We want to offer a palletizing robot arm with a gripper for cartons, for packers who still stack by hand at the end of the line. Plan on 200 a year. It has to carry 200 kg at the tool flange, gripper included, and 155 kg of that is goods. Cartons follow the 600 x 400 mm module and may be gripped across either size; a few minutes with a spanner to change over is fine. The lids are only taped, so nothing may hang from them. With 50 kg of cartons I want 1,000 cycles an hour; heavy loads can go slower.

One machine serves a conveyor and the pallets around it, so it should turn through at least 300 degrees. Pallets are 1200 x 1000 mm, centred 2 m from the turning axis with the 1000 mm side pointing at the robot, and we stack from the floor to 1.8 m. Cartons go down lengthwise or crosswise and must stay level within half a degree. Behind the turning axis there's only 800 mm of room while it turns. The whole machine has to stay under 1,500 kg, because customers move it with their own forklifts.

It bolts to four M20 anchors on a 620 mm square. The cell gives it three-phase 200 V, 6.5 kVA, and air at 0.5 MPa. Customers have other grippers too, so the flange must be ISO 9409-1-100-6-M8. If power or air fails, the arm mustn't sink and the cartons mustn't drop. It works indoors in cardboard dust, inside a fence with interlocked gates.

---

## What the pallet corner asks

With the pallet centred at 2 m, carton centres lie between 1.70 and 2.32 m from the turning axis. I give the tool axis 1.2 to 2.7 m, so the conveyor can stand nearer or farther. Lifting at 0.3 g, 200 kg weighs 200 x 9.81 x 1.3 = 2.55 kN. A thousand cycles an hour leave 3.6 s for each.

## Two short slides instead of a geared shoulder

A gantry would put columns where forklifts drive, and it doesn't fit a 620 mm anchor square. A jointed arm with a motor at its shoulder must hold 1.96 kN x 2.32 m = 4.6 kN m all day, before its own weight.

I choose a pantograph. The front boom stands on a horizontal slide and the rear boom on a vertical one; a short link and the forearm's tail close the parallelogram. With a 1250 mm boom and a 1600 mm forearm, the wrist moves six times the horizontal stroke and five times the vertical one, reversed. Strokes of 250 and 460 mm become 1500 and 2300 mm. The payload's weight then works against only the vertical slide's drive, with 5 x 1.96 = 9.8 kN; the horizontal slide's rails carry 6 x 1.96 = 11.8 kN. A vertical ratio of three would need 767 mm of stroke and a frame some 300 mm taller. A higher ratio would multiply the slides' play further.

## Holding the load up

The links raise the pull on the lift carriage to an estimated 19 kN. A 5 kW motor, a 22:64 belt and a 50 x 12 ball screw give 15.8 N m x 64/22 x 2π/0.012 m x 0.9 = 21.6 kN continuously. The pull is upward and the thrust bearing sits at the bottom, so the screw is in tension and can't buckle.

A counterweight on the carriage would need about 1,000 kg to balance 9.8 kN, which breaks the mass limit. I use a brake instead, and put it on the screw itself. It must hold 19 kN x 12 mm/2π x 0.9 = 33 N m and is rated at 60, so the arm stays up even if the belt breaks.

The pin lies 285 mm from the screw. That couple, 19 kN x 0.285 m = 5.4 kN m, goes into guide blocks 200 mm apart on two rails: 13.5 kN on each block of a pair, against a static rating of 80.9 kN. The carriage plate is 49 mm thick between the rails to keep blocks and nut square.

The reach slide has a 3 kW motor and a 40 x 8 screw, good for 12.5 kN continuously and 37.5 at peak. Turning with the full load at 2.7 m asks an estimated 14 kN, for a moment only.

## Turning with little play

A pinion on a toothed ring of 300 mm radius with 0.1 mm of play would show 0.8 mm at the far cartons. I use a hollow cycloidal reducer, 35:1, inside a four-point slewing ring. A 5 kW motor and a 22:90 belt give 15.8 x 90/22 x 35 x 0.85 = 1,920 N m; the reducer allows 4,900 at peak.

The end stop's dog bends in a crash and takes about 2.5 kJ, so the controller keeps the turning arm under 2 kJ. By estimate that allows 140 degrees a second with 50 kg at 2 m, but only 80 with the full load at 2.7 m.

## Keeping cartons level

A powered tilt axis would have to hold 2.55 kN x 0.17 m = 434 N m at the end of the arm, with its motor and gearbox as dead load. Two tie rods and a triangular plate at the elbow do it passively. The front rod's lever is shortest with the forearm 17.5 degrees above level: 210 mm x sin 29.5° = 103 mm, so it pulls 4.2 kN. A 33.7 x 3.2 tube buckles only at about 29 kN over 1600 mm.

The front rod runs 74 mm off the elbow plate's inner face and would twist a flat plate. Two cast ribs, up to 48 mm high, brace its boss. Left- and right-hand threads let the fitter level the flange by turning a rod, 3 mm a turn.

The wrist's 0.75 kW motor and 50:1 reducer give 2.4 x 50 x 0.88 = 105 N m to turn the hand. The reducer's output carries the ISO flange. I order it with a rim of 125 mm, since one of 136 would be 11 mm too wide for grippers that fit round it.

## Gripping by the sides

Suction cups would pull on taped lids, so the hand clamps the sides between rubber facings. A 63 mm cylinder at 0.5 MPa presses with 1,560 N; I count on 1,400. With friction of 0.8, two facings hold 2 x 0.8 x 1,400 = 2,240 N, against 155 x 9.81 x 1.3 = 1,980 N. That margin is thin, so five fingers also slide under one edge. The clamp's stroke is 100 mm, and three rows of holes for the fixed jaw cover 390 to 620 mm.

Without power the valves vent, and pilot check valves lock clamp and fingers.

## Making 200 a year

Each boom is a bought 180 x 180 x 6 tube with sand-cast steel ends welded on. That keeps patterns short and puts cast shape only where pins and forks need it. The forearm has a cast tail and tip joined by two folded 4 mm shells. The short link and elbow plate are ductile iron; the yoke and wrist housing are cast aluminium. Outer faces have draft, and all bearing seats are machined.

The frame is mostly laser-cut plate, welded first and then machined, so that welding can't pull the rail seats out of line. The reach screw's bulkhead and the bridges at both screws' far ends are shimmed and dowelled once each screw runs true. Six ground pins of 60 mm run in paired taper roller bearings, preloaded by shims, with lip seals against dust. The shroud is vacuum-formed ABS, since 200 pairs don't carry an injection mould of that size.

## Cables, assembly and service

Power, signals and air enter the base's rear wall and rise through the reducer's 70 mm bore, twisting over 492 mm. The arm's lines run inside boom and forearm, with a loose turn in each for the joints. The arm's power cable and air hose part on the turntable; with the tube's other lines freed at their ends too, a new waist belt slips over them.

Assembly runs upward: base, ring and reducer, frame, drives, carriages, links, wrist, rods, hand, shroud. Motors slide in slots to tension their belts.

## Check against the brief

- Payload of 200 kg, 155 of it goods: drives suffice by calculation, but the goods fall 4 kg short, since the hand weighs about 49 kg instead of 45. The clamp cylinder's front bushings take an estimated 2.2 kN each, so the unit must be ordered for that. Grip to be tested on real board; lifting at 0.3 g while turning at the limit leaves about 3% if the outward pull runs along the facings. If it runs toward the moving jaw, friction alone falls short and the fingers must bear their edge.
- 1,000 cycles an hour with 50 kg: estimated at 1,100 before the cap on power, to be tested with it.
- Turning 300 degrees: met, 330.
- Pallet and 1.8 m stack: reach met. The fingers' underside rises to about 2.07 m at the far corner and reaches the floor. A full layer of five cartons within the pallet's edges: missed, because the moving jaw leaves gaps and 600 + 400 mm already fills the 1000 mm side.
- 600 and 400 mm cartons: met; at 600 only 20 mm is left for entry, and the fingers' two air tubes must move to another row of holes. Changing over means moving the hanger's four M10 screws; the minutes it takes are to be tested.
- Lengthwise and crosswise: met, the wrist turns 330 degrees.
- Level within half a degree: estimated tilt 0.19, to be tested.
- 800 mm behind the axis: met, about 690.
- 1,500 kg: the pieces add up to under 1,400; to be weighed. Four holes in the side walls take slings for the forklift, with the shroud off; how the machine hangs in them has to be worked out.
- Anchors: pattern met, four 24 mm holes for M20 on a 620 mm square. In a crash the end stop loads them with 110 kN x 0.345 m = 38 kN m; whether they and the floor bear that must be worked out.
- Air: met, both cylinders run on 0.5 MPa.
- ISO flange: met; bolt circle, threads, pilot, dowel and the 125 mm rim match.
- 6.5 kVA: the motors total 13.75 kW, so they can't all work at full power together. The controller caps what the drives and the 24 V supply draw together at 6.5 kVA, which may cost cycles; the draw over a whole cycle must be worked out, then tested.
- Power or air failure: brakes and check valves are provided; to be tested.
- Dust: seals, wipers and shroud are provided; to be tested.
- Interlocked gates: their switches, wired at the control cabinet, are to open the drives' contactor and drop all five brakes; to be tested.

Weak spots I accept: close in, the arm can't go high; at 1.2 m the wrist pin stops at about 1.35 m. The fixed jaw needs 183 mm free beyond the carton when its fingers withdraw, so far rows go down first. Two I can't accept: the moving jaw leaves a gap of more than 15 mm between rows, which spoils the full layer and waits for the buyer's answer; and the clamp cylinder hangs behind that jaw, about 257 mm above the carton's underside, so cartons higher than about 250 mm can't be laid side by side. The first castings of both forks, the yoke and the wrist housing should be sectioned or X-rayed for voids.

To be done next; the model below has none of it yet, and all three hold up its release:

1. Fit a clamp cylinder of 100 mm bore: I count on 3,500 of its 3,930 N, and with 900 N of outward pull toward the moving jaw, the most the controller allows, the facings hold 0.8 x (2 x 3,500 - 900) = 4,880 N, 2.5 times the 1,980 needed. Test whether the board bears it, work out the bushings and the fixed jaw's hanger anew, and lighten the rest of the hand, which already weighs about 49 kg and may weigh 45 with the new cylinder. By estimate that one weighs twice the old one's 7 kg, so some 11 must go; whether they can isn't shown yet.
2. Hang both jaws lower, by what the tallest carton, which the buyer must name, has over 250 mm, and by what the bigger cylinder hangs deeper. This loads the bushings and the hanger further, and takes as much off the 2.07 m to which the fingers rise, where 1.8 is needed. Each 100 mm also adds 0.9 kN x 0.1 m = 90 N m to the tilt on the wrist reducer's flange, an estimated 330 of the 450 it may bear, so past 130 mm the controller must turn heavy loads slower.
3. Ask the buyer: may five cartons overhang the pallet by the jaw's gaps, or do four make a layer? I see no cheap cure.

design.py (build123d, millimetres) builds the pieces and their assembly, and ends with product, the parts list, where each made piece names the folder of its shop programs. Its other words: bodies: what moves as one, the first standing still; joins: how the copies of a body hold; joints: a tree, each at 0 in the pose drawn; stops: copies that meet at the end of a range; loops: pins that close a linkage; couples: gears, screws, belts and cables; cables: drawn only; order: each copy with the way it comes from, and how far; show: about six seconds of the product at work; stands: false if it is held, hung or bolted down; mounted: what a wall, door or bench holds; yearly: how many are made in a year; spec: the ratings, loads, sizes and flows of such a product; drives: what moves each axis; tools: tool points with their payload; unit: two parts of one bought reducer or screw; tolerances: datums, sizes and fits that matter, by piece. Part 1 of 5:

FILE: design.py
"""Four-axis pantograph palletizer, 200 kg, with a side clamp for cartons.

A turntable carries a horizontal and a vertical ball-screw slide. Two booms, a short link and the forearm
multiply their strokes by six and by five; two tie rods keep the tool axis upright.
"""

from collections import namedtuple
from functools import cache
from math import atan2, cos, degrees, hypot, pi, radians, sin, sqrt, tan

from build123d import *


X, Y, Z = Vector(1, 0, 0), Vector(0, 1, 0), Vector(0, 0, 1)
SIDES = (-1, 1)
STANDS, HANGS = (Align.CENTER, Align.CENTER, Align.MIN), (Align.CENTER, Align.CENTER, Align.MAX)


def heading(angle):
    """A direction in the arm's plane, so many degrees above level."""
    return Vector(cos(radians(angle)), 0, sin(radians(angle)))


def polar(radius, angle, z=0):
    return Vector(radius * cos(radians(angle)), radius * sin(radians(angle)), z)


def circle_of(radius, count, z=0, start=0):
    return [polar(radius, start + 360 * k / count, z) for k in range(count)]


def belt_centres(small, large, length):
    """The distance between two pulleys that a belt of this length spans."""
    free = length - BELT_PITCH * (small + large) / 2
    return (free + sqrt(free**2 - 2 * (BELT_PITCH * (large - small) / pi) ** 2)) / 4


# ---- The linkage
GAIN = 6
BOOM, FOREARM = 1250, 1600
HEEL, TAIL = BOOM / (GAIN - 1), FOREARM / (GAIN - 1)
BOOM_ANGLE, FOREARM_ANGLE, BASE_TURN = 78.3, -46.7, -3
LIFT_X, REACH_Z = -170, 1020  # the lines on which the two slide pins run
REACH_RANGE, LIFT_RANGE, WAIST_RANGE, WRIST_RANGE = (-70, 180), (-330, 130), (-155, 175), (-165, 165)
TOOL_OFFSET = 170
REAR_CRANK, FRONT_CRANK = 185 * heading(135), 210 * heading(47)
ALONG_BOOM, ALONG_FOREARM = heading(BOOM_ANGLE), heading(FOREARM_ANGLE)
HEEL_TO_FOOT = HEEL * ALONG_BOOM + TAIL * ALONG_FOREARM
HEEL_PIN = Vector(LIFT_X, 0, REACH_Z - HEEL_TO_FOOT.Z)
FOOT_PIN = HEEL_PIN + HEEL_TO_FOOT
LINK_PIN = HEEL_PIN + HEEL * ALONG_BOOM
ELBOW_PIN = FOOT_PIN + BOOM * ALONG_BOOM
TAIL_PIN = ELBOW_PIN - TAIL * ALONG_FOREARM
WRIST_PIN = ELBOW_PIN + FOREARM * ALONG_FOREARM

# ---- Fits and standard sizes
LEAD_IN, SLIP, DRAFT = 1, 0.03, tan(radians(1))  # a slip fit comes off the shaft
PRESS, LIGHT_PRESS = 0.05, 0.02  # off the seat of a taper roller bearing's cup, and of a ball bearing
DOWEL_SLOT, EDGE_BREAK, RIM_CHAMFER = 2, 0.5, 2  # how much longer than wide a second dowel's seat is; the base's plates have chamfered rims
PITCH = {4: 0.7, 5: 0.8, 6: 1, 8: 1.25, 10: 1.5, 12: 1.75, 16: 2, 20: 2.5}  # ISO 261 coarse
CLEAR = {4: 4.5, 5: 5.5, 6: 6.6, 8: 9, 10: 11, 12: 13.5, 16: 17.5, 20: 22}  # ISO 273 medium
COUNTERBORE = {6: 11, 8: 14, 10: 18, 12: 20, 16: 26}
HEAD = {4: (7, 3), 5: (8.5, 4), 6: (10, 5), 8: (13, 6), 10: (16, 8), 12: (18, 10), 16: (24, 14)}  # ISO 4762 head and key
BUTTON = {5: (9.5, 2.75, 3), 6: (10.5, 3.3, 4), 8: (14, 4.4, 5)}  # ISO 7380 head, height and key
HEXAGON = {5: (8, 4.7), 8: (13, 6.8), 10: (16, 8.4), 12: (18, 10.8), 20: (30, 12.5)}  # ISO 4032 nuts and the ISO 4017 M20 head: across flats, height
WASHER = (10.5, 20, 2)  # ISO 7089 M10

# ---- Base
BASE_HALF, BASE_CORNER, BASE_TOP, BASE_PLATE, BASE_FLOOR, BASE_WALL, BASE_LIP = 390, 75, 140, 20, 12, 8, 5
BASE_RECESS, BASE_FACED = 784, 1.5  # the top plate is faced under the seat, after welding
BASE_WALL_HIGH = BASE_TOP + BASE_FACED - BASE_PLATE - BASE_FLOOR
ANCHORS = [Vector(a * 310, b * 310, 0) for a in SIDES for b in SIDES]  # M20 on a 620 square
*POWER_SOCKETS, SIGNAL_SOCKET, AIR_INLET = (Vector(BASE_LIP - BASE_HALF, y, 66) for y in (-205, -45, 100, 205))  # in the rear wall
POWER_SIZE, SIGNAL_SIZE = 130, 103  # heavy-duty connectors 24 B and 16 B, over their screws
SOCKETS = [(at, POWER_SIZE) for at in POWER_SOCKETS] + [(SIGNAL_SOCKET, SIGNAL_SIZE)]
SEAT_R, SEAT_PLATE, SEAT_Z = 390, 30, 168
SEAT_BOLTS, SEAT_DOWELS, SEAT_DOWEL = circle_of(355, 4, start=-33), circle_of(355, 2, start=102), 16  # the dowels take the waist's torque
RING_R, RING_BALLS_R, RING_BORE_R, RING_HIGH, RING_STEP = 305, 245, 190, 65, 10
RING_RECESS = 2 * RING_R + 0.4
RING_SCREWS, HUB_SCREWS = circle_of(285, 24), circle_of(207, 16, start=11.25)
STOP_R, STOP_ANGLE, STOP_SIZE, STOP_PAD = 345, 13, (60, 65, 108), 12
STOP_SCREWS, DOG_SCREWS = ([Vector(a * x, b * y, 0) for a in SIDES for b in SIDES] for x, y in ((16, 18), (13, 33)))
HOME_R, HOME_ANGLE, HOME_SIZE = 345, -105, (50, 80, 40)
HOME_SCREWS = [Vector(0, s * 30, 0) for s in SIDES]
DOG_THICK, DOG_HIGH, DOG_END, DOG_HALVES = 50, 90, 25, (46, 16, 34)  # the halves of its flange, neck and head
WAIST_SWITCHES = [polar(STOP_R, 180 + s * 9.2) for s in SIDES]  # they see the stop block 0.4 degrees past the range, 0.6 before its pads

# ---- Waist drive and frame
DECK_Z, DECK_PLATE, DECK_TAIL, DECK_REAR, DECK_FRONT, DECK_HALF = 330, 25, -543, -525, 400, 290
DECK_UNDER = DECK_Z - DECK_PLATE
HUB_R, HUB_Z = 225, SEAT_Z + RING_HIGH + RING_STEP
REDUCER_R, REDUCER_PILOT, FLANGE_PILOT, REDUCER_BORE, INPUT_D = 172, 200, 110, 70, 90
CASE_SCREWS, FLANGE_SCREWS = circle_of(155, 12), circle_of(105, 9)
WAIST_REDUCER = 35
BELT_PITCH, BELT_WIDE, BELT_BACK, PITCH_LINE = 8, 30, 2.5, 0.7  # HTD 8M
MOTOR_TEETH, WAIST_TEETH, REACH_TEETH, LIFT_TEETH = 22, 90, 40, 64
WAIST_BELT, REACH_BELT, LIFT_BELT = 960, 560, 656
WAIST_CENTRES = belt_centres(MOTOR_TEETH, WAIST_TEETH, WAIST_BELT)
REACH_CENTRES = belt_centres(MOTOR_TEETH, REACH_TEETH, REACH_BELT)
LIFT_CENTRES = belt_centres(MOTOR_TEETH, LIFT_TEETH, LIFT_BELT)
WAIST_MOTOR_ANGLE = 42
BELT_SET, NUT_SLOT = (-5, 3), (13.2, 7)  # each motor slides so far to fit and tension its belt; the slots that keep its nuts from turning
POST_LONG, DRIVE_PLATE = 52, 20
SHELF_POST, POST_SPIGOT = 76, (18, 5)  # these posts leave 33 under the shafts, where the lift belt goes in
DRIVE_Z, SHELF_Z = (DECK_Z + post + DRIVE_PLATE for post in (POST_LONG, SHELF_POST))
PULLEY_WIDE, PULLEY_AT, SHAFT_END = 36, -44, -63  # from the face that carries motor and bearing
SHAFT_D, KEY, BRAKE_KEY = 28, (8, 7, 32), (12, 8, 40)  # DIN 6885
MOTOR_SQUARE, MOTOR_PILOT, MOTOR_FLANGE, MOTOR_SCREWS = 130, 110, 14, circle_of(72.5, 4, start=45)  # IEC 145 flange
MOTOR_3KW, MOTOR_5KW = 232, 311
WAIST_POSTS = [Vector(92, 204, 0), Vector(222, 74, 0), Vector(267, 204, 0)]
TUBE_POSTS, TUBE_D, TUBE_WALL, TUBE_PLATE = circle_of(135, 3, start=WAIST_MOTOR_ANGLE + 60), 60, 3, 8
TWIST_Z, TUBE_TOP = (118, 610), 622  # the cables twist over this stretch: 175 degrees are 356 a metre
LANE_R, LANES, EARTH_D, GROMMET_THICK = 17, {0: 12, 60: 14, 120: 14, 180: 10, 240: 9, 300: 14}, 6, 6  # the cables in the tube: angle and diameter
BASE_EARTHS, DECK_EARTH = [Vector(-352, y, BASE_FLOOR) for y in (-150, -110)], Vector(-100, 215, 0)
LIFT_POSTS = [Vector(-530, -88, 0), Vector(-530, 88, 0), Vector(-378, -88, 0), Vector(-378, 88, 0), Vector(-378, 195, 0)]
PLUG_BRACKET, PLUG_PLATE = Vector(-110, -170, DECK_Z), 5  # here the arm's power cable and air tube part from the waist's
ARM_COUPLING, AIR_UNION, PLUG_SCREWS = Vector(0, 20, 45), Vector(0, -20, 45), [Vector(24, y, 0) for y in (-42, 12)]
WALL_Y, WALL_PLATE, WALL_FRONT = 250, 20, 475
HAUNCH_X, HAUNCH_Z = -605, (600, 505)  # the wall's post is deepest where the lift bar ends
WELD_LAND, RELIEF_BACK, RELIEF_R = 8, 36, 30  # under the lift bar's end
INSIDE = WALL_Y - WALL_PLATE / 2
WALL_SHIM, WALL_DOWEL = 2, 10  # bulkhead and bridges: the shims are picked to suit the weldment, the dowels reamed in once the screw runs true to its rails
SLING_HOLES, SLING_D = [Vector(-455, 0, 1285), Vector(410, 0, 725)], 40  # for four shackles, with the shroud off and the arm drawn in
TIE_Z, TIE_SIZE = 1270, (25, 40)
BOX_AT, BOX_SIZE, BOX_WALL, GLAND_Z, GLAND_LONG = Vector(265, -108, DECK_Z), (230, 150, 56), 3, 28, 18
LID_SCREWS = [Vector(a * 108, b * 68, 0) for a in SIDES for b in SIDES]
BOARD_SIZE, BOARD_CORNER, BOARD_HOLE, BOARD_STANDS = (200, 120, 1.6), 3, 4.3, 15
BOARD_SCREWS = [Vector(0, s * 37, 0) for s in SIDES] + [Vector(a * 93, b * 53, 0) for a in SIDES for b in SIDES]
ENCODER_PLUGS, SWITCH_PLUGS = [Vector(-66 + 28 * k, 48, 0) for k in range(4)], [Vector(-72 + 21 * k, -48, 0) for k in range(8)]
TRUNK_PLUG, HAND_PLUG, BRAKE_PLUG, CELL_HOLDER = Vector(-88, 0, 0), Vector(90, 0, 0), Vector(48, 48, 0), Vector(55, 32, 0)

# ---- Slides, in the carriage's coordinates: x along the rails, z away from them, the pin at the origin
PIN_HEIGHT, CARRIAGE_PLATE, CARRIAGE_HALF, CARRIAGE_ENDS = 126, 24, 287, (-185, 97)
KEEL_THICK, KEEL_HALF = 49, 212  # the plate is thin only over the guide blocks
CARRIAGE_UNDER, KEEL_UNDER = -PIN_HEIGHT - CARRIAGE_PLATE, -PIN_HEIGHT - KEEL_THICK
RAIL_WIDE, RAIL_HIGH, RAIL_PITCH, GUIDE_HIGH, GUIDE_WIDE, GUIDE_LONG = 34, 29, 80, 55, 70, 112  # size 35, ISO 12090
RAIL_Z, BAR_WIDE, BAR_HIGH, BAR_SHOULDER = CARRIAGE_UNDER - GUIDE_HIGH, 50, 25, 4
GUIDE_X = (-140, 60)
GUIDES = [Vector(x, s * WALL_Y, CARRIAGE_UNDER) for s in SIDES for x in GUIDE_X]
GUIDE_SCREWS = [Vector(a * 25, b * 25, 0) for a in SIDES for b in SIDES]
GUIDE_SPAN = GUIDE_X[1] - GUIDE_X[0] + GUIDE_LONG
# Past the end of its range a slide trips its switch, then meets two buffers of 600 J each. At full speed with 200 kg the reach
# brings 670 J, which take 14 of their stroke, and the lift 1100 J with its weight.
TRIP, RUN_OUT, BUFFER_STROKE, RAIL_SPARE = 1, 3, 25, 29
REACH_RAIL, LIFT_RAIL = (GUIDE_SPAN + high - low + 2 * RAIL_SPARE for low, high in (REACH_RANGE, LIFT_RANGE))
BUFFER_D, BUFFER_PITCH, BUFFER_BODY, BUFFER_NOSE, END_STOP = 36, 1.5, 92, 37, 50
BUFFER_Y, BUFFER_Z = WALL_Y + (BAR_WIDE + END_STOP) / 2, RAIL_Z - END_STOP / 2 - 1
STRIKER_X, STRIKER_THICK, STRIKER_TOE = sum(GUIDE_X) / 2, 25, 20
STRIKER_SCREWS, STRIKER_DOWELS = ([Vector(s * x, 0, CARRIAGE_UNDER + CARRIAGE_PLATE / 2) for s in SIDES] for x in (15, 42))
BAR_OVER, RAIL_GRIP, GUIDE_BODY = 12, 17, 80
SWITCH_SIZE, SWITCH_PITCH, SWITCH_IN = (30, 16, 28), 18, RAIL_SPARE + (GUIDE_LONG - GUIDE_BODY) / 2 - TRIP
BOOM_LIMIT, FOREARM_LIMIT = 106, 17.5  # two switches on the reach carriage stop the arm at these angles, before its links meet
BOOM_SWITCH, BOOM_POCKET, POCKET_SIZE = 64 * heading(225), 64 * heading(216 - BOOM_LIMIT), (20, 5)  # it loses the front foot's flank at a pocket
LINK_SWITCH = 88 * heading(180 + FOREARM_LIMIT) + 40 * heading(270 + FOREARM_LIMIT) + 47 * Y  # it sees the short link's lower edge
SWITCH_POST_THICK, SWITCH_TAIL = 12, 12
SWITCH_POST_SCREWS = [Vector(x, LINK_SWITCH.Y - SWITCH_POST_THICK / 2, 0) for x in (-65, -49)]
SCREW_Z, REACH_D, LIFT_D, REACH_LEAD, LIFT_LEAD = -285, 40, 50, 8, 12  # the lift's nut, Ca 110 kN, lasts 20,000 hours under its mean 9.3 kN
Nut, Thrust = namedtuple("Nut", "d long flange thick circle screw"), namedtuple("Thrust", "bore d high circle count screw hole")
REACH_NUT, LIFT_NUT = Nut(63, 60, 93, 16, 78, 8), Nut(75, 87, 110, 18, 93, 10)  # DIN 69051
BRACKET_X, BRACKET_HALF, BRACKET_STEP, LIFT_BRACKET_HALF = (-3, 77), 50, 35, 56
BRACKET_DOWELS, BRACKET_SCREWS, BEAM_SCREWS = ([Vector(x, y, 0) for x in (15, 59) for y in ys] for ys in ([0], [-31, 31], [-185, 185]))
BEAM_SIZE = (100, 410, 35)
BLOCK_SCREWS, BLOCK_DOWEL = (-55, -25, 25, 55), 12
TIGHT_SEAT = BLOCK_DOWEL - 0.03  # an undersize reamer's: it grips a striker's hardened dowel
ROD_POST_SCREWS = (-165, -115)
REACH_THRUST, LIFT_THRUST, THRUST_SEAT = Thrust(30, 100, 38, 80, 8, 10, 60), Thrust(40, 115, 46, 94, 12, 8, 70), 3  # ZKLF 30100 and 40115
BRAKE_D, BRAKE_HIGH, BRAKE_RING, BRAKE_SCREWS, BRAKE_SUNK = 140, 50, 16, circle_of(63, 4, start=30), 8.5
BRAKE_Z = LIFT_THRUST.high - THRUST_SEAT + BRAKE_RING
REACH_SHOULDER, LIFT_SHOULDER = REACH_THRUST.high - THRUST_SEAT, BRAKE_Z + BRAKE_HIGH + 1
REACH_THREAD, LIFT_THREAD = 437, 752  # from the drive's face to the bridge
BRIDGE_HALF, BRIDGE_THICK, BRIDGE_SCREWS = 30, 25, (-19, 19)
BULKHEAD_Z, BULKHEAD_SCREWS, BULKHEAD_DOWELS = (470, 767), (500, 620, 710), (560, REACH_Z + SCREW_Z)
RIB_SIZE, RIB_SCREWS = (25, 70, 444), [Vector(67, y, 0) for y in (-205, -78, 78, 205)]  # on the bulkhead, from the screw's axis; x points down
GUARD_X, GUARD_HALF, GUARD_PLATE, GUARD_STANDS = (-60, 250), 62, 1.5, [Vector(x, 0, 0) for x in (72, 235)]
STAND_LONG, CLIP_BORE, CLIP_PLATE, CLIP_TAB = 45, 25, 1, 22  # DIN 3016 clips for the arm's cables, on stand-offs
CLIP_Y, CLIP_X, STAND_WELL = -175, -8, 18
SMALL_BEARING, SMALL_SHOULDER, BRIDGE_SHOULDER = (20, 42, 12), 35, 6  # 6004
CIRCLIP_GROOVE, CIRCLIP_Z = (44.5, 1.85), BRIDGE_SHOULDER + SMALL_BEARING[2] + 0.5  # DIN 472; the bearing floats under it

# ---- Pivots: taper roller bearings 32012 behind lip seals
PIN_D, CUP_D, CONE_WIDE, CUP_WIDE, SHOULDER_D, SEAT_DEEP = 60, 95, 23, 17.5, 84, 35
SLEEVE_D, SLEEVE_LONG, SEAL_WIDE, FORK_GAP, CHEEK, SPOT_FACE = 72, 43, 10, 2, 28, 2
CONE_BACK = CONE_WIDE - SEAT_DEEP  # from the hub's face
CAP_D, WRIST_CAP_D, CAP_THICK, CAP_BORE, CAP_LOCK_R = 92, 105, 8, 30, 41
CAP_SEAT = FORK_GAP + CHEEK  # from the hub's face
CAP_SUNK, CAP_PLUG, PIN_THREAD = 14, 2, 30
SHIM = (45, 55, 1)  # DIN 988; picked in steps of 0.1 to set the bearings' preload
CAP_SHIM = 1  # the caps stand off the cheeks; once the preload is set, a shim is picked to fill each gap
INNER_SEAL = 7
FOOT_HALF, LINK_HALF, ELBOW_HALF, TIP_HALF = 108, 40, 85, 57
SPACER_LONG = FOOT_HALF - SEAT_DEEP - (LINK_HALF + CONE_BACK)  # on the foot pin they are ground to the cones' measured gap, so that both pairs are preloaded
LINK_SEAT = LINK_HALF + CONE_BACK + SPACER_LONG + SLEEVE_LONG - CAP_SHIM
FORK_HALF = ELBOW_HALF + CAP_SEAT + SPOT_FACE
BLOCK_Y = FOOT_HALF + FORK_GAP + CHEEK / 2

# ---- Booms and forearm. A row is a section: x, half width, top, bottom, radius of upper and lower edges
BOOM_SQUARE, BOOM_WALL, BOOM_EDGE, SPIGOT = 180, 6, 15, 15
BOOM_HALF, BOOM_R = BOOM_SQUARE / 2, BOOM_SQUARE / 2 + 1
FRONT_FOOT_ROWS = [(0, FOOT_HALF), (170, FOOT_HALF), (235, BOOM_HALF), (255, BOOM_HALF)]
FRONT_FORK_ROWS = [(-505, BOOM_HALF), (-488, BOOM_HALF), (-482, 98), (-390, FORK_HALF), (0, FORK_HALF)]
REAR_FOOT_ROWS = [(0, FOOT_HALF), (130, FOOT_HALF), (360, 140), (590, 140), (700, BOOM_HALF), (720, BOOM_HALF)]
REAR_WEB = (510, 522)  # ends the rear foot's window, as thick as the walls that feed it
REAR_HEAD_ROWS = [(-310, BOOM_HALF), (-291, BOOM_HALF), (-250, FORK_HALF), (0, FORK_HALF)]
FRONT_CROTCH, REAR_CROTCH, CROTCH_FALL = -240, -175, 95
FRONT_TUBE = BOOM + FRONT_FORK_ROWS[0][0] - FRONT_FOOT_ROWS[-1][0]
REAR_TUBE = HEEL + BOOM + REAR_HEAD_ROWS[0][0] - REAR_FOOT_ROWS[-1][0]
TAIL_ROWS = [(-TAIL, ELBOW_HALF, 80, -80, 14, 14), (-80, ELBOW_HALF, 196, -80, 14, 14), (200, ELBOW_HALF, 193, -80, 24, 10)]
TAIL_WINDOWS, TAIL_WINDOW, TIP_WINDOW_X, TIP_WINDOW = (-160, 110), (90, 90, 20), -95, (60, 64, 15)
TIP_ROWS = [(-180, TIP_HALF, 101, -85, 24, 10), (0, TIP_HALF, 80, -80, 12, 12)]
SHELL_PLATE, SHELL_BEND, SHELL_BEVEL = 4, 5, (20, 28)
SHELL_LONG = FOREARM + TIP_ROWS[0][0] - TAIL_ROWS[-1][0]
CAST_WALL, CORE_EDGE, HUB_D, LINK_EYE = 9, 6, 126, 65

# ---- Tie rods
ROD_D, ROD_WALL, ROD_VENT, PLUG_D, PLUG_LONG, PLUG_SPIGOT = 33.7, 3.2, 3, 40, 45, 18
ROD_THREAD, ROD_PITCH, LOCK_NUT, NUT_SEAT = 20, 1.5, 10, 40  # left-handed at the elbow plate, so that turning a rod sets its length
LEFT_SPIGOT = 24  # by this the welder knows a plug with a left-hand thread
EYE_D, EYE_BORE, EYE_WIDE, EYE_LONG, EYE_SHANK = 50, 20, 25, 78, 52  # rod end, ISO 12240-4 series K
REAR_ROD_Y, FRONT_ROD_Y = -162, -110
ROD_PIN_SEAT, ROD_PIN_THREAD, PLUG_THREAD, ROD_POST_THICK = 13, 28, 36, 20
PLATE_Y, PLATE_THICK, PLATE_HUB_Y, PLATE_HUB_R, PLATE_EAR = -198, 14, -128, 70, 35
BOSS_RECESS = 30
PLATE_RIB, PLATE_RIB_HIGH, PLATE_RIB_OUT, PLATE_RIB_SLOPE, PLATE_FILLET = 12, 48, 6, 1 / 6, 3  # behind the elbow plate
PLATE_BEARING, PLATE_BEARING_Y, PLATE_SHOULDER = (60, 85, 13), (-130, -167), 78  # 6912
COVER_D, COVER_THICK, COVER_RECESS, COVER_SCREWS = 126, 5, 16, [53 * heading(45 * k) for k in range(8)]
YOKE_Y, YOKE_LONG, YOKE_EYE = (92, 128), 122, 31
YOKE_BEARING, YOKE_RING, YOKE_SHOULDER = (25, 42, 20), 16, 38  # spherical plain bearing GE 25, in line with the rod
YOKE_SEAT_Y, YOKE_HEAD_Y = -FRONT_ROD_Y - YOKE_RING / 2, -FRONT_ROD_Y + YOKE_BEARING[2] / 2 + 0.25
YOKE_PIN_SEAT, YOKE_SUNK = 20, 6

# ---- Wrist, from its pin
POT_R, POT_WALL, POT_UNDER, POT_FLOOR, WRIST_EAR = 89, 12, -80, 20, 28
GEAR_D, GEAR_FLANGE, GEAR_TOP, GEAR_OUT, GEAR_SCREWS = 120, (166, 20), -30, (125, -130), circle_of(76, 16, start=11.25)
WRIST_REDUCER = 50
SMALL_MOTOR, SMALL_MOTOR_SCREWS = (80, 130), circle_of(45, 4, start=45)  # IEC 90 flange
TOOL_SCREWS, TOOL_PILOT, TOOL_DOWEL = circle_of(50, 6), 63, polar(50, 30)  # ISO 9409-1-100-6-M8
CONDUIT_Z, CONDUIT_D = -25, 28
SETTING_PIN, SETTING_D = Vector(-105, 74, 0), 10  # a pin through the tool flange into the housing gives the wrist its zero

# ---- Hand, from the tool axis at the height of the wrist pin
FLANGE_D, FRAME_TOP, FRAME_SIZE, FRAME_WALL = 320, -158, (720, 250, 70), 10  # the frame ends short of the brackets' knees, so that its corners swing clear under the raised forearm
FRAME_HALF = FRAME_SIZE[1] / 2
FRAME_BOLTS = circle_of(132, 4, start=45)
END_X, END_UNDER, END_TOP, END_PLATE = (235, 370, 485), -256, -163, 8
END_SCREWS = [(x, z) for x in (255, 300, 345) for z in (-180, -215)]
JAW_HALF, FIXED_FACE, FACING, FIXED_THICK, FIXED_Z = 178, -225, 5, 12, (-582, -331)
FIXED_BACK = FIXED_FACE - FACING - FIXED_THICK
FIXED_SCREWS = [Vector(0, s * 68, z) for s in SIDES for z in (-360, -405)]
HANGER_THICK, HANGER_HALF, HANGER_UNDER, HANGER_FLANGE = 20, 85, -425, (50, 150, 8)
HANGER_X = FIXED_BACK - POST_LONG - HANGER_THICK / 2
HANGER_SCREWS = [Vector(HANGER_X, y, END_UNDER) for y in (-54, -18, 18, 54)]
HANGER_ROWS = (55, 0, -75)  # for cartons of 390 to 490, 445 to 545 and 520 to 620
MOVING_FACE, MOVING_THICK, MOVING_Z = 225, 10, (-573, -270)
RAM_X, RAM_HALF, RAM_HIGH, RAM_PACKER, RAM_END, CLAMP_STROKE = (365, 500), 81, 72, 15, 30, 100
RAM_TOP = END_UNDER - RAM_PACKER
RAM_Z = RAM_TOP - RAM_HIGH / 2
RAM_SCREWS = [Vector(x, s * 68, 0) for x in (400, 465) for s in SIDES]
MOVING_SCREWS = [Vector(0, a * 62, RAM_Z + b * 20) for a in SIDES for b in SIDES]
VALVE_PLATE, VALVE_FOOT = (90, 112, 10), 4
VALVE_AT, VALVE_SCREWS = Vector(435, 0, END_UNDER + END_PLATE + VALVE_PLATE[2]), [Vector(0, s * 42, 0) for s in SIDES]
RAM_PORTS, PORT_HIGH = [Vector(x, -RAM_HALF, -332) for x in (380, 488)], 18
FITTING_Z, FITTING_PITCH = -200, 50
FITTINGS = [Pos(x, -FRAME_HALF, FITTING_Z) for x in (-180, 96, 200)] + [Pos(125, FRAME_HALF, FITTING_Z) * Rot(0, 0, 180)]
NEAR_REGULATOR, CHECK_VALVE, AIR_WATCH, FAR_REGULATOR = FITTINGS
FITTING_SCREWS = [Vector(s * FITTING_PITCH / 2, 0, 0) for s in SIDES]
# The fingers slide out level, on the body of a guided cylinder whose end plate lies on the fixed plate's back; the sizes run from there
FINGER_AXIS, FINGER_STROKE, FINGER_RAM_X, FINGER_RAM_HALF, FINGER_RAM_HIGH = Vector(FIXED_BACK, 0, -520), 50, (-116, -28), 60, 54
FINGER_PITCH, FINGER_WIDE, FINGER_TIP, FINGER_PLATE, FINGER_DROP, FINGER_LONG = 82, 28, 14, 4, 84, 66
FINGER_BLOCK_HIGH, FINGER_PORTS = 25, [Vector(-95, y, FINGER_RAM_HIGH / 2) for y in (22, 48)]
END_PLATE_SCREWS = [Vector(0, a * 48, b * 15) for a in SIDES for b in SIDES]
FINGER_SCREWS = [Vector(x, s * 25, -FINGER_RAM_HIGH / 2) for x in (-55, -100) for s in SIDES]
COMB_SCREWS = [Vector(FINGER_RAM_X[1], y, -(FINGER_RAM_HIGH + FINGER_BLOCK_HIGH) / 2) for y in (-48, 0, 48)]

# ---- Shroud. A contour: front, top, where the slope begins, its sag, rear at the top, rear at the band, two radii
SHROUD_UNDER, BAND, SHROUD_WALL, SHROUD_DRAFT = 300, (495, 755), 3, tan(radians(3))
RIM_Y, NOTCH_Y, EDGE_Y, SIDE_Y, SHROUD_EDGE = 156, 208, 295, 360, 24
EDGE_CONTOUR, SIDE_CONTOUR = (545, 1388, -190, 38, -575, -625, 180, 150), (375, 1258, -250, 21, -520, -560, 120, 90)
SKIRT_IN = (127, 42, 85)  # front, side, rear
GROOVES, GROOVE_HIGH, GROOVE_FLANK, GROOVE_DEEP = (738, 674, 610, 546), 32, 13, 3
NOTCH_X, NOTCH_Z = -270, 1012
VENTS, VENT_SIZE, VENT_CORNER, VENT_FRAME = (459, 408, 357), (342, 34), 5, 1.5
# Each half hangs on three posts that plug into the side wall; two feet are screwed under the turntable, and a stay from above on the lift's bridge
COVER_POSTS = [Vector(-460, 0, 850), Vector(-155, 0, 578), Vector(345, 0, 706)]
COVER_POST_D, COVER_POST_LONG, COVER_PEG = 28, SIDE_Y - SHROUD_WALL - WALL_Y - WALL_PLATE / 2, (20, 18)
SHROUD_FEET, FOOT_SCREW_Y, STAY_SCREW_Y, STAY_WIDE = (-300, 300), 276, 135, 40
PANEL_PLATE, PANEL_HALF, PANEL_FRONT, PANEL_REAR, PANEL_SCREW_Y = 3, 154, 555, -633, 135
PANEL_SCREW_X = (DECK_REAR + 15, DECK_FRONT - 15)
SLOT_Y, SLOT_SIZE, FRONT_SLOTS, SKIRT_SLOTS = -25, (124, 19), (646, 608, 570, 532), (26, 70, 114, 158)
TRIM_THICK, PANEL_TRIM = 6, (18, 3)
TRIM_SCREWS = [Vector(538, s * 143, BULKHEAD_Z[1] + PANEL_PLATE) for s in SIDES]

# ---- Where the links lie
BASE = Rot(0, 0, BASE_TURN)
REACH, LIFT = Pos(FOOT_PIN), Pos(HEEL_PIN) * Rot(0, 90, 0)
FRONT, REAR = Pos(FOOT_PIN) * Rot(0, -BOOM_ANGLE, 0), Pos(HEEL_PIN) * Rot(0, -BOOM_ANGLE, 0)
FORE = Pos(ELBOW_PIN) * Rot(0, -FOREARM_ANGLE, 0)
WRIST, HAND = Pos(WRIST_PIN), Pos(WRIST_PIN + TOOL_OFFSET * X)
REACH_BED = REACH * Pos((sum(GUIDE_X) + sum(REACH_RANGE)) / 2, 0, RAIL_Z) * Rot(0, 0, 180)
LIFT_BED = LIFT * Pos((sum(GUIDE_X) - sum(LIFT_RANGE)) / 2, 0, RAIL_Z) * Rot(0, 0, 180)
# A drive: z along its screw or shaft, from the face that carries motor and bearing; x toward the motor
WAIST_DRIVE = Pos(0, 0, DRIVE_Z) * Rot(0, 0, WAIST_MOTOR_ANGLE)
REACH_DRIVE = Plane((WALL_FRONT - DRIVE_PLATE, 0, REACH_Z + SCREW_Z), x_dir=-Z, z_dir=-X).location
LIFT_DRIVE = Plane((LIFT_X + SCREW_Z, 0, SHELF_Z), x_dir=Y, z_dir=Z).location
WAIST_MOTOR = Pos(polar(WAIST_CENTRES, WAIST_MOTOR_ANGLE, DRIVE_Z)) * Rot(0, 0, 90)
REACH_MOTOR = REACH_DRIVE * Pos(REACH_CENTRES, 0, 0)
LIFT_MOTOR = LIFT_DRIVE * Pos(LIFT_CENTRES, 0, 0)
REACH_BRIDGE = REACH_DRIVE * Pos(0, 0, REACH_THREAD)
LIFT_BRIDGE = LIFT_DRIVE * Pos(0, 0, LIFT_THREAD) * Rot(0, 0, 90)
WATCH_R = 69
BELT_WATCH = polar(WATCH_R, -112)  # on the lift shelf; it counts the holes in the large pulley
SKIRT_LEAN = degrees(atan2(SKIRT_IN[1], BAND[0] - SHROUD_UNDER))


# ---------------------------------------------------------------- Features

def spot(frame, *point):
    """A point of a link, in the product's coordinates."""
    return (frame * Pos(*point)).position


def toward(at, way):
    """The place of a hole or screw that starts at a point and runs along way."""
    return Plane(at, z_dir=-Vector(way)).location


def shifted(points, by):
    return [point + Vector(by) for point in points]


def outline(plane, *corners):
    """A sketch through corners (u, v); a third number rounds that corner."""
    with BuildSketch() as sketch:
        Polygon(*[corner[:2] for corner in corners], align=None)
        for u, v, *radius in corners:
            if radius:
                fillet(sketch.vertices().sort_by_distance((u, v, 0))[0], radius[0])
    face = sketch.face()
    return plane * (face if face.normal_at().Z > 0 else -face)


def hull(plane, *circles):
    """A sketch stretched round circles (u, v, radius), given anticlockwise."""
    runs = []
    for (u, v, r), (p, q, s) in zip(circles, circles[1:] + circles[:1]):
        out = degrees(atan2(q - v, p - u) - atan2(sqrt(hypot(p - u, q - v) ** 2 - (r - s) ** 2), r - s))
        runs.append((Vector(u, v) + polar(r, out), Vector(p, q) + polar(s, out)))
    with BuildSketch(plane) as sketch:
        with BuildLine():
            for (start, end), (following, _) in zip(runs, runs[1:] + runs[:1]):
                Line(start, end)
                TangentArc(end, following, tangent=end - start)
        make_face()
    return sketch.sketch


def bent(plane, thickness, radius, *path):
    """The section of a folded sheet whose outside follows a path that only turns left."""
    inward = [(Vector(*b) - Vector(*a)).normalized().rotate(Axis.Z, 90) for a, b in zip(path, path[1:])]
    mitres = [inward[0], *((a + b) / (1 + a.dot(b)) for a, b in zip(inward, inward[1:])), inward[-1]]
    inner = [(u + thickness * m.X, v + thickness * m.Y) for (u, v), m in zip(path, mitres)][::-1]
    return outline(plane, path[0], *[(*p, radius + thickness) for p in path[1:-1]], path[-1], inner[0], *[(*p, radius) for p in inner[1:-1]], inner[-1])


def turn(*half_section):
    """Revolves corners (radius, z) about z."""
    revolve(outline(Plane.XZ, *half_section), Axis.Z)


def rod(points, way, d, length, mode=Mode.ADD):
    with Locations(*[toward(point, way) for point in points]):
        Cylinder(d / 2, length, align=HANGS, mode=mode)


def block(xs, ys, zs, mode=Mode.ADD):
    with Locations(tuple(sum(span) / 2 for span in (xs, ys, zs))):
        Box(*(abs(b - a) for a, b in (xs, ys, zs)), mode=mode)


def drill(points, way, d, depth):
    rod(points, way, d, depth, Mode.SUBTRACT)


def tap(points, way, d, depth, pitch=None):
    """A blind thread; its drill goes two pitches further."""
    pitch = pitch or PITCH[d]
    drill(points, way, d, depth)
    drill(points, way, round(d - pitch + 0.01, 1), depth + 2 * pitch)


def countersink(points, way, d, across, depth=None):
    with Locations(*[toward(point, way) for point in points]):
        Cone(d / 2, across / 2, depth or (across - d) / 2, align=HANGS, mode=Mode.SUBTRACT)


def bore(points, way, d, depth, lead_in=LEAD_IN):
    """A seat with its lead-in."""
    drill(points, way, d, depth)
    countersink(points, way, d, d + 2 * lead_in)


def edge_dowels(points, way, d, depth):
    """Blind seats that end in the drill's point."""
    bore(points, way, d, depth, 0.5)
    countersink(shifted(points, depth * way), way, 0, d, 0.3 * d)


def dowel_slot(at, way, along, d, depth):
    """A seat that is close across the line to the first dowel or the pilot, and free along it."""
    for wide, deep, taper in ((d, depth, 0), (d + 2 * EDGE_BREAK, EDGE_BREAK, 45)):
        with BuildSketch(Plane(at, x_dir=along, z_dir=way)) as slot:
            SlotCenterToCenter(DOWEL_SLOT, wide)
        extrude(slot.sketch, deep, taper=taper, mode=Mode.SUBTRACT)


def counterbored(points, way, screw, depth, sunk):
    drill(points, way, CLEAR[screw], depth)
    drill(points, way, COUNTERBORE[screw], sunk)


def countersunk(points, way, screw, depth):
    drill(points, way, CLEAR[screw], depth)
    countersink(points, way, CLEAR[screw], 2.24 * screw)


def belt_slots(points, angle, wide, depth, z=0, more=0):
    """Slots down from z, in which a motor slides along the angle; more lengthens them at both ends."""
    with BuildSketch(Plane.XY.offset(z)) as slots:
        with Locations(*[(p.X, p.Y) for p in shifted(points, polar(sum(BELT_SET) / 2, angle))]):
            SlotCenterToCenter(BELT_SET[1] - BELT_SET[0] + 2 * more, wide, angle)
    extrude(slots.sketch, -depth, mode=Mode.SUBTRACT)


def bearing_seats(x, half):
    """Seats for two taper roller bearings and their seals, from both faces of a hub."""
    for side in SIDES:
        bore([(x, side * half, 0)], -side * Y, CUP_D - PRESS, SEAT_DEEP)
        drill([(x, side * half, 0)], -side * Y, SHOULDER_D, min(half, SEAT_DEEP + 12))


def cap_seats(x, seat, cap_d=CAP_D, locked=True):
    """Bores for two caps' sleeves in a fork, with spot faces and the holes of their locking screws."""
    for side in SIDES:
        drill([(x, side * seat, 0)], side * Y, cap_d + 3, 30)
        bore([(x, side * seat, 0)], -side * Y, SLEEVE_D, SLEEVE_LONG + 4)
        if locked:
            tap([(x, side * seat, -CAP_LOCK_R)], -side * Y, 5, 10)


def cast_section(x, half, top=BOOM_R, bottom=-BOOM_R, upper=BOOM_EDGE, lower=BOOM_EDGE):
    """The section of a casting that is parted in the arm's plane."""
    lean = half * DRAFT
    return outline(Plane.YZ.offset(x), (0, bottom), (half, bottom + lean, lower), (half, top - lean, upper), (0, top), (-half, top - lean, upper), (-half, bottom + lean, lower))


def plain_section(x, half, top, bottom, radius=CORE_EDGE, lower=None):
    return outline(Plane.YZ.offset(x), (half, bottom, lower or radius), (half, top, radius), (-half, top, radius), (-half, bottom, lower or radius))


def cast_body(rows, round_first):
    """The outside of a casting: its rows, and at one end a barrel about the pin."""
    end = rows[0 if round_first else -1]
    with BuildPart() as part:
        loft([cast_section(*row) for row in rows], ruled=True)
        upper_half = cast_section(*end).split(Plane.XY)
        revolve(upper_half, Axis((end[0], 0, 0), -Y if round_first else Y), 180)
    return part.part


# ---------------------------------------------------------------- Base

def octagon(half, corner):
    near = half - corner
    return [(half, -near), (half, near), (near, half), (-near, half), (-half, near), (-half, -near), (-near, -half), (near, -half)]


@cache
def make_base_floor():
    with BuildPart() as part:
        extrude(outline(Plane.XY, *[(*p, 18) for p in octagon(BASE_HALF - BASE_LIP, BASE_CORNER - 3)]), BASE_FLOOR)
        drill([(0, 0, 0)], Z, 660, BASE_FLOOR)
        drill(ANCHORS, Z, 24, BASE_FLOOR)
        drill(BASE_EARTHS, -Z, 8, BASE_FLOOR)
    return part.part


def base_wall_section(first):
    """Half of the base's wall, from the middle of one cut corner to the middle of the opposite one."""
    corners = (octagon(BASE_HALF - BASE_LIP, BASE_CORNER - 3) * 2)[first:first + 6]
    start, end = (((a + c) / 2, (b + d) / 2) for (a, b), (c, d) in (corners[:2], corners[-2:]))
    return bent(Plane.XY, BASE_WALL, 10, start, *corners[1:-1], end)


@cache
def make_base_front_wall():
    with BuildPart() as part:
        extrude(base_wall_section(5), BASE_WALL_HIGH)
    return part.part


def socket_screws(size):
    return [Vector(0, a * size / 2, b * 16) for a in SIDES for b in SIDES]


@cache
def make_base_rear_wall():
    with BuildPart() as part:
        extrude(base_wall_section(1), BASE_WALL_HIGH)
        for at, size in SOCKETS:
            socket = at - BASE_FLOOR * Z
            extrude(plain_section(socket.X, size / 2 - 8.5, socket.Z + 17.5, socket.Z - 17.5).moved(Pos(0, socket.Y, 0)), BASE_WALL, mode=Mode.SUBTRACT)
            drill(shifted(socket_screws(size), socket), X, 4, BASE_WALL)
        drill([AIR_INLET - BASE_FLOOR * Z], X, 16, BASE_WALL)
    return part.part


@cache
def make_base_top():
    with BuildPart() as part:
        extrude(outline(Plane.XY.offset(BASE_FACED), *[(*p, 10) for p in octagon(BASE_HALF, BASE_CORNER)]), -BASE_PLATE)
        chamfer(part.edges().group_by(Axis.Z)[-1], RIM_CHAMFER)
        chamfer(part.edges().group_by(Axis.Z)[0], EDGE_BREAK)
        drill([(0, 0, 0)], Z, BASE_RECESS, BASE_FACED)
        drill([(0, 0, 0)], -Z, 560, BASE_PLATE)
        drill(shifted(ANCHORS, BASE_FACED * Z), -Z, 45, BASE_PLATE)
        drill(SEAT_BOLTS, -Z, 20, BASE_PLATE)
        bore(SEAT_DOWELS, -Z, SEAT_DOWEL, BASE_PLATE, 0.5)
        drill([polar(STOP_R, STOP_ANGLE)], -Z, 76, BASE_PLATE)  # for the heads of the stop's screws
        drill([polar(HOME_R, HOME_ANGLE)], -Z, 9, BASE_PLATE)
    return part.part


@cache
def make_ring_seat():
    seat = SEAT_Z - BASE_TOP
    with BuildPart() as part:
        Cylinder(SEAT_R, SEAT_PLATE, align=STANDS)
        chamfer(part.edges().group_by(Axis.Z)[-1], RIM_CHAMFER)
        drill([(0, 0, seat)], Z, RING_RECESS, SEAT_PLATE)
        bore([(0, 0, seat)], -Z, FLANGE_PILOT, seat)
        drill(SEAT_BOLTS, Z, CLEAR[20], SEAT_PLATE)
        drill(RING_SCREWS, Z, 12, SEAT_PLATE)
        drill(FLANGE_SCREWS, Z, CLEAR[12], SEAT_PLATE)
        drill([spot(Rot(0, 0, STOP_ANGLE), p + STOP_R * X) for p in STOP_SCREWS], Z, CLEAR[16], SEAT_PLATE)
        bore([*SEAT_DOWELS, polar(STOP_R, STOP_ANGLE)], Z, SEAT_DOWEL, SEAT_PLATE, 0.5)
        drill([spot(Rot(0, 0, HOME_ANGLE), p + HOME_R * X) for p in HOME_SCREWS], Z, 6, SEAT_PLATE)
        drill([polar(HOME_R, HOME_ANGLE)], Z, 9, SEAT_PLATE)
    return part.part


@cache
def make_stop_block():
    with BuildPart() as part:
        Box(*STOP_SIZE, align=STANDS)
        tap(STOP_SCREWS, Z, 16, 34)
        bore([(0, 0, 0)], Z, SEAT_DOWEL, 24, 0.5)
    return part.part


@cache
def make_stop_pad():
    with BuildPart() as part:
        with BuildSketch():
            RectangleRounded(50, 50, 6)
        extrude(amount=STOP_PAD)
    return part.part


@cache
def make_stop_dog():
    """In a crash its neck bends at 110 kN and takes 2.5 kJ over 23; it is then renewed."""
    flange, neck, head = DOG_HALVES
    side = [(flange, 0), (flange, -DOG_END), (neck, -DOG_END, 6), (neck, DOG_END - DOG_HIGH, 6), (head, DOG_END - DOG_HIGH, 6), (head, -DOG_HIGH, 6)]
    with BuildPart() as part:
        extrude(outline(Plane.YZ, *side, *[(-y, *rest) for y, *rest in side[::-1]]), DOG_THICK / 2, both=True)
        drill(DOG_SCREWS, -Z, 16, DOG_END)
        bore([(0, 0, 0)], -Z, SEAT_DOWEL, 20, 0.5)
    return part.part


# ---------------------------------------------------------------- Turntable and frame

@cache
def make_turntable():
    with BuildPart() as part:
        extrude(outline(Plane.XY, (DECK_FRONT, -DECK_HALF, 25), (DECK_FRONT, DECK_HALF, 25), (DECK_REAR, DECK_HALF, 25), (DECK_REAR, 150), (DECK_TAIL, 120, 15),
                        (DECK_TAIL, -120, 15), (DECK_REAR, -150), (DECK_REAR, -DECK_HALF, 25)), -DECK_PLATE)
        bore([(0, 0, -DECK_PLATE)], Z, REDUCER_PILOT, DECK_PLATE)
        counterbored(HUB_SCREWS + CASE_SCREWS, -Z, 12, DECK_PLATE, 13)
        drill(WAIST_POSTS + TUBE_POSTS + LIFT_POSTS, -Z, 12, DECK_PLATE)
        bore(LIFT_POSTS, -Z, *POST_SPIGOT, 0.5)
        drill(shifted(DOG_SCREWS, -STOP_R * X), -Z, CLEAR[16], DECK_PLATE)
        bore([-STOP_R * X], -Z, SEAT_DOWEL, DECK_PLATE, 0.5)
        drill(WAIST_SWITCHES, -Z, 12, DECK_PLATE)
        tap(shifted(PLUG_SCREWS, PLUG_BRACKET - DECK_Z * Z), -Z, 6, 14)
        drill([(x, s * FOOT_SCREW_Y, 0) for x in SHROUD_FEET for s in SIDES], -Z, 6, DECK_PLATE)
        drill([DECK_EARTH], -Z, 8, DECK_PLATE)
        tap(shifted(BOARD_SCREWS, BOX_AT - DECK_Z * Z), -Z, 4, 12)
        drill([(x, s * PANEL_SCREW_Y, 0) for x in PANEL_SCREW_X for s in SIDES], -Z, 6, DECK_PLATE)
    return part.part


@cache
def make_hub_ring():
    with BuildPart() as part:
        turn((RING_BORE_R, 0), (HUB_R, 0), (HUB_R, DECK_UNDER - HUB_Z), (RING_BORE_R, DECK_UNDER - HUB_Z))
        drill(HUB_SCREWS, Z, CLEAR[12], DECK_UNDER - HUB_Z)
    return part.part


def cross_holes(on_bridge, on_bulkhead):
    """Where screws or dowels pass a side wall into the ends of both bridges and of the bulkhead."""
    return [spot(bridge, u, 0, BRIDGE_THICK / 2) for bridge in (REACH_BRIDGE, LIFT_BRIDGE) for u in on_bridge] + [Vector(WALL_FRONT - DRIVE_PLATE / 2, 0, z) for z in on_bulkhead]


@cache
def make_side_wall():
    """Bed and post in one plate; its origin lies on the waist axis, on the floor. A round relief leads the post's load past the end of the lift bar's weld."""
    bed_top, bed_rear = spot(REACH_BED, 0, 0, -BAR_HIGH).Z, spot(REACH_BED, REACH_RAIL / 2 + BAR_OVER, 0, 0).X
    post_front, post_top = spot(LIFT_BED, 0, 0, -BAR_HIGH).X, spot(LIFT_BED, LIFT_RAIL / 2 + BAR_OVER, 0, 0).Z
    bar_foot = spot(LIFT_BED, -LIFT_RAIL / 2 - BAR_OVER, 0, 0).Z
    face = -WALL_PLATE / 2 * Y
    with BuildPart() as part:
        extrude(outline(Plane.XZ, (DECK_REAR + 10, DECK_Z), (DECK_FRONT - 15, DECK_Z), (WALL_FRONT, 460), (WALL_FRONT, bed_top), (bed_rear, bed_top), (bed_rear, 455, 60),
                        (post_front - RELIEF_BACK, 455, RELIEF_R), (post_front, bar_foot - WELD_LAND), (post_front, post_top), (DECK_REAR + 85, post_top), (DECK_REAR, TIE_Z + 5),
                        *[(HAUNCH_X, z) for z in HAUNCH_Z]), WALL_PLATE / 2, both=True)
        extrude(outline(Plane.XZ, (-115, 410, 60), (390, 410, 60), (390, 670, 60), (-115, 670, 60)), WALL_PLATE, both=True, mode=Mode.SUBTRACT)
        drill(shifted(cross_holes(BRIDGE_SCREWS, BULKHEAD_SCREWS), face), Y, CLEAR[10], WALL_PLATE)
        drill(shifted(cross_holes([0], BULKHEAD_DOWELS), face), Y, WALL_DOWEL, WALL_PLATE)
        drill(shifted(COVER_POSTS, face), Y, COVER_PEG[0] + 0.5, WALL_PLATE)
        drill(shifted(SLING_HOLES, face), Y, SLING_D, WALL_PLATE)
        with BuildSketch(Plane(spot(LIFT_BRIDGE, 0, 0, BRIDGE_THICK + 11), x_dir=X, z_dir=Y)):
            RectangleRounded(STAY_WIDE + 12, 24, 4)
        extrude(amount=WALL_PLATE, both=True, mode=Mode.SUBTRACT)
    return part.part


def rail_holes(length):
    count = int((length - 20) // RAIL_PITCH) + 1
    return [Vector((k - (count - 1) / 2) * RAIL_PITCH, 0, 0) for k in range(count)]

def switch_places(length):
    """The end switches stand at the near bar's inner side, and sense a guide block's steel body."""
    return [Vector(s * (length / 2 - SWITCH_IN), -BAR_WIDE / 2, -BAR_HIGH / 2) for s in SIDES]


def rail_bar(length):
    """The rail's seat, with a shoulder to set it against."""
    half = BAR_WIDE / 2
    with BuildPart() as part:
        extrude(outline(Plane.YZ, (-half, -BAR_HIGH), (half, -BAR_HIGH), (half, BAR_SHOULDER), (RAIL_WIDE / 2, BAR_SHOULDER), (RAIL_WIDE / 2, 0), (-half, 0)), length / 2 + BAR_OVER, both=True)
        drill(rail_holes(length), -Z, 8, BAR_HIGH)
        tap([p + s * SWITCH_PITCH / 2 * X for p in switch_places(length) for s in SIDES], Y, 5, 12)
    return part.part


@cache
def make_reach_bar():
    return rail_bar(REACH_RAIL)


@cache
def make_lift_bar():
    return rail_bar(LIFT_RAIL)


@cache
def make_end_stop():
    """Welded to a bar's outer side; a buffer is screwed into it up to its collar."""
    with BuildPart() as part:
        Box(END_STOP, END_STOP, END_STOP, align=HANGS)
        bore([(0, 0, 0)], -Z, BUFFER_D, END_STOP)
    return part.part


@cache
def make_top_tie():
    with BuildPart() as part:
        Box(TIE_SIZE[0], 2 * INSIDE, TIE_SIZE[1], align=HANGS)
        tap([(0, s * PANEL_SCREW_Y, 0) for s in SIDES], -Z, 6, 14)
    return part.part


@cache
def make_post():
    with BuildPart() as part:
        turn((CLEAR[12] / 2, 0), (12, 0), (12.5, 0.5), (12.5, POST_LONG - 0.5), (12, POST_LONG), (CLEAR[12] / 2, POST_LONG))
    return part.part


@cache
def make_shelf_post():
    """Its spigots set the lift shelf on the turntable."""
    r, long, half = (POST_SPIGOT[0] - SLIP) / 2, POST_SPIGOT[1] - 1, SHELF_POST / 2
    upper = [(12.5, half), (r, half), (r, half + long - 0.5), (r - 0.5, half + long), (CLEAR[12] / 2, half + long)]
    with BuildPart() as part:
        turn(*[(radius, -z) for radius, z in upper[::-1]], *upper)
    return part.part


@cache
def make_plug_bracket():
    with BuildPart() as part:
        extrude(bent(Plane.XZ.offset(-42), PLUG_PLATE, 6, (0, 66), (0, 0), (36, 0)), 96)
        drill([ARM_COUPLING], X, 20, PLUG_PLATE)
        drill([AIR_UNION], X, 16, PLUG_PLATE)
        drill(PLUG_SCREWS, Z, CLEAR[6], PLUG_PLATE)
    return part.part


def motor_slots(at, angle):
    """The motor slides along its belt, guided by its pilot; its nuts lie in slots in the plate's back."""
    belt_slots([at], angle, MOTOR_PILOT + 0.5, DRIVE_PLATE)
    belt_slots(shifted(MOTOR_SCREWS, at), angle, CLEAR[8], DRIVE_PLATE)
    belt_slots(shifted(MOTOR_SCREWS, at), angle, *NUT_SLOT, z=NUT_SLOT[1] - DRIVE_PLATE, more=4)


def thrust_screws(bearing):
    return circle_of(bearing.circle / 2, bearing.count, start=180 / bearing.count)


def nut_screws(nut):
    return [polar(nut.circle / 2, side * angle) for side in SIDES for angle in (45, 75, 105, 135)]


def thrust_seat(bearing):
    bore([(0, 0, 0)], -Z, bearing.d, THRUST_SEAT, 0.5)
    drill([(0, 0, 0)], -Z, bearing.hole, DRIVE_PLATE)
    drill(thrust_screws(bearing), -Z, bearing.screw, DRIVE_PLATE)


@cache
def make_waist_motor_plate():
    """It slides on its posts to tension the belt."""
    motor = polar(WAIST_CENTRES, WAIST_MOTOR_ANGLE)
    with BuildPart() as part:
        extrude(outline(Plane.XY, (-66, -70, 15), (15, -103, 15), (72, -103, 15), (108, 20, 15), (108, 67, 15), (-103, 67, 15), (-103, 15, 15)), -DRIVE_PLATE)
        bore([(0, 0, 0)], -Z, MOTOR_PILOT, DRIVE_PLATE)
        drill(MOTOR_SCREWS, -Z, 8, DRIVE_PLATE)
        belt_slots(shifted(WAIST_POSTS, -motor), WAIST_MOTOR_ANGLE + 180, CLEAR[12], DRIVE_PLATE)
    return part.part


@cache
def make_tube_plate():
    with BuildPart() as part:
        extrude(hull(Plane.XY, *[(p.X, p.Y, 18) for p in TUBE_POSTS]), TUBE_PLATE)
        drill([(0, 0, 0)], Z, TUBE_D + 0.4, TUBE_PLATE)
        drill(TUBE_POSTS, Z, CLEAR[12], TUBE_PLATE)
    return part.part


@cache
def make_cable_tube():
    inner, long = TUBE_D / 2 - TUBE_WALL, TUBE_TOP - SEAT_Z
    with BuildPart() as part:
        turn((inner + 2, 0), (TUBE_D / 2, 0), (TUBE_D / 2, long), (inner + 2, long), (inner, long - 2), (inner, 2))
    return part.part


@cache
def make_cable_grommet():
    """Grips the cables at the top of their tube; each goes in by its slit."""
    with BuildPart() as part:
        with BuildSketch():
            Circle(TUBE_D / 2 - TUBE_WALL + 0.2)
            Circle(EARTH_D / 2, mode=Mode.SUBTRACT)
            for angle, d in LANES.items():
                with PolarLocations(LANE_R, 1, angle):
                    Circle(d / 2, mode=Mode.SUBTRACT)
                    Rectangle(TUBE_D, 3, align=(Align.MIN, Align.CENTER), mode=Mode.SUBTRACT)
        extrude(amount=GROMMET_THICK)
    return part.part


@cache
def make_lift_shelf():
    """Carries the lift screw's bearing, at its origin, and the lift motor."""
    with BuildPart() as part:
        extrude(outline(Plane.XY, (-93, -106, 15), (95, -106, 15), (95, 222, 15), (-70, 222, 15), (-93, 110, 15)), -DRIVE_PLATE)
        thrust_seat(LIFT_THRUST)
        motor_slots(LIFT_CENTRES * Y, 90)
        drill(shifted(LIFT_POSTS, -(LIFT_X + SCREW_Z) * X), -Z, CLEAR[12], DRIVE_PLATE)
        bore(shifted(LIFT_POSTS, (-LIFT_X - SCREW_Z, 0, -DRIVE_PLATE)), Z, *POST_SPIGOT, 0.5)
        drill([BELT_WATCH], -Z, 12, DRIVE_PLATE)
    return part.part


@cache
def make_brake_ring():
    """Centred on the lift screw's bearing and held by its screws; the brake stands on z = 0."""
    r, seat = LIFT_THRUST.hole / 2, LIFT_THRUST.d / 2
    with BuildPart() as part:
        turn((r + 0.5, 0), (r, -0.5), (r, -BRAKE_RING), (seat, -BRAKE_RING), (seat, -BRAKE_RING - 2.5), (seat + 0.5, -BRAKE_RING - 3), (BRAKE_D / 2, -BRAKE_RING - 3), (BRAKE_D / 2, 0))
        counterbored(thrust_screws(LIFT_THRUST), -Z, LIFT_THRUST.screw, BRAKE_RING, BRAKE_SUNK)
        drill(BRAKE_SCREWS, -Z, 6, BRAKE_RING + 3)
    return part.part


@cache
def make_bulkhead():
    """Carries the reach screw's bearing, at its origin, and the reach motor; x points down."""
    low, top = (REACH_Z + SCREW_Z - z for z in BULKHEAD_Z)
    half = INSIDE - WALL_SHIM
    with BuildPart() as part:
        extrude(outline(Plane.XY, (low, -half), (low, half), (top, half), (top, GUARD_HALF, 3), (GUARD_X[0], GUARD_HALF, 3), (GUARD_X[0], -GUARD_HALF, 3), (top, -GUARD_HALF, 3), (top, -half)), -DRIVE_PLATE)
        thrust_seat(REACH_THRUST)
        motor_slots(REACH_CENTRES * X, 0)
        drill(RIB_SCREWS, -Z, CLEAR[10], DRIVE_PLATE)
        drill(GUARD_STANDS, -Z, 6, DRIVE_PLATE)
        for side in SIDES:
            extrude(outline(Plane.XY, (90, side * 95, 25), (220, side * 95, 25), (220, side * 190, 25), (90, side * 190, 25)), -DRIVE_PLATE, mode=Mode.SUBTRACT)
            tap([(REACH_Z + SCREW_Z - z, side * half, -DRIVE_PLATE / 2) for z in BULKHEAD_SCREWS], -side * Y, 10, 24)
            edge_dowels([Vector(REACH_Z + SCREW_Z - z, side * half, -DRIVE_PLATE / 2) for z in BULKHEAD_DOWELS], -side * Y, WALL_DOWEL, 22)
            tap([(top, side * PANEL_SCREW_Y, -DRIVE_PLATE / 2)], X, 6, 14)
    return part.part


@cache
def make_bulkhead_rib():
    """Leads the reach screw's thrust to the bulkhead's ends."""
    with BuildPart() as part:
        Box(RIB_SIZE[0], RIB_SIZE[2], RIB_SIZE[1], align=STANDS)
        tap([p.Y * Y for p in RIB_SCREWS], Z, 10, 24)
    return part.part


@cache
def make_belt_guard():
    """A tray over the reach belt, which lies just under the shroud's opening."""
    (top, low), half, deep, relief = GUARD_X, GUARD_HALF, STAND_LONG + GUARD_PLATE - 0.5, 7
    with BuildPart() as part:
        extrude(bent(Plane.YZ.offset(top + relief), GUARD_PLATE, GUARD_PLATE, (-half, deep), (-half, 0), (half, 0), (half, deep)), low - top - 2 * relief)
        extrude(bent(Plane.XZ, GUARD_PLATE, GUARD_PLATE, (top, deep), (top, 0), (low, 0), (low, deep)), half - relief, both=True)
        drill(GUARD_STANDS, Z, CLEAR[6], GUARD_PLATE)
    return part.part


@cache
def make_bridge():
    """Carries the far end of a ball screw."""
    half = INSIDE - WALL_SHIM
    with BuildPart() as part:
        Box(2 * BRIDGE_HALF, 2 * half, BRIDGE_THICK, align=STANDS)
        bore([(0, 0, BRIDGE_THICK)], -Z, SMALL_BEARING[1], BRIDGE_THICK - BRIDGE_SHOULDER)
        drill([(0, 0, 0)], Z, SMALL_SHOULDER, BRIDGE_THICK)
        drill([(0, 0, CIRCLIP_Z)], Z, *CIRCLIP_GROOVE)
        tap([(BRIDGE_HALF, -CLIP_Y, BRIDGE_THICK / 2)], -X, 6, 14)
        tap([(0, s * STAY_SCREW_Y, BRIDGE_THICK) for s in SIDES], -Z, 6, 16)
        for side in SIDES:
            tap([(u, side * half, BRIDGE_THICK / 2) for u in BRIDGE_SCREWS], -side * Y, 10, 24)
            edge_dowels([Vector(0, side * half, BRIDGE_THICK / 2)], -side * Y, WALL_DOWEL, 22)
    return part.part
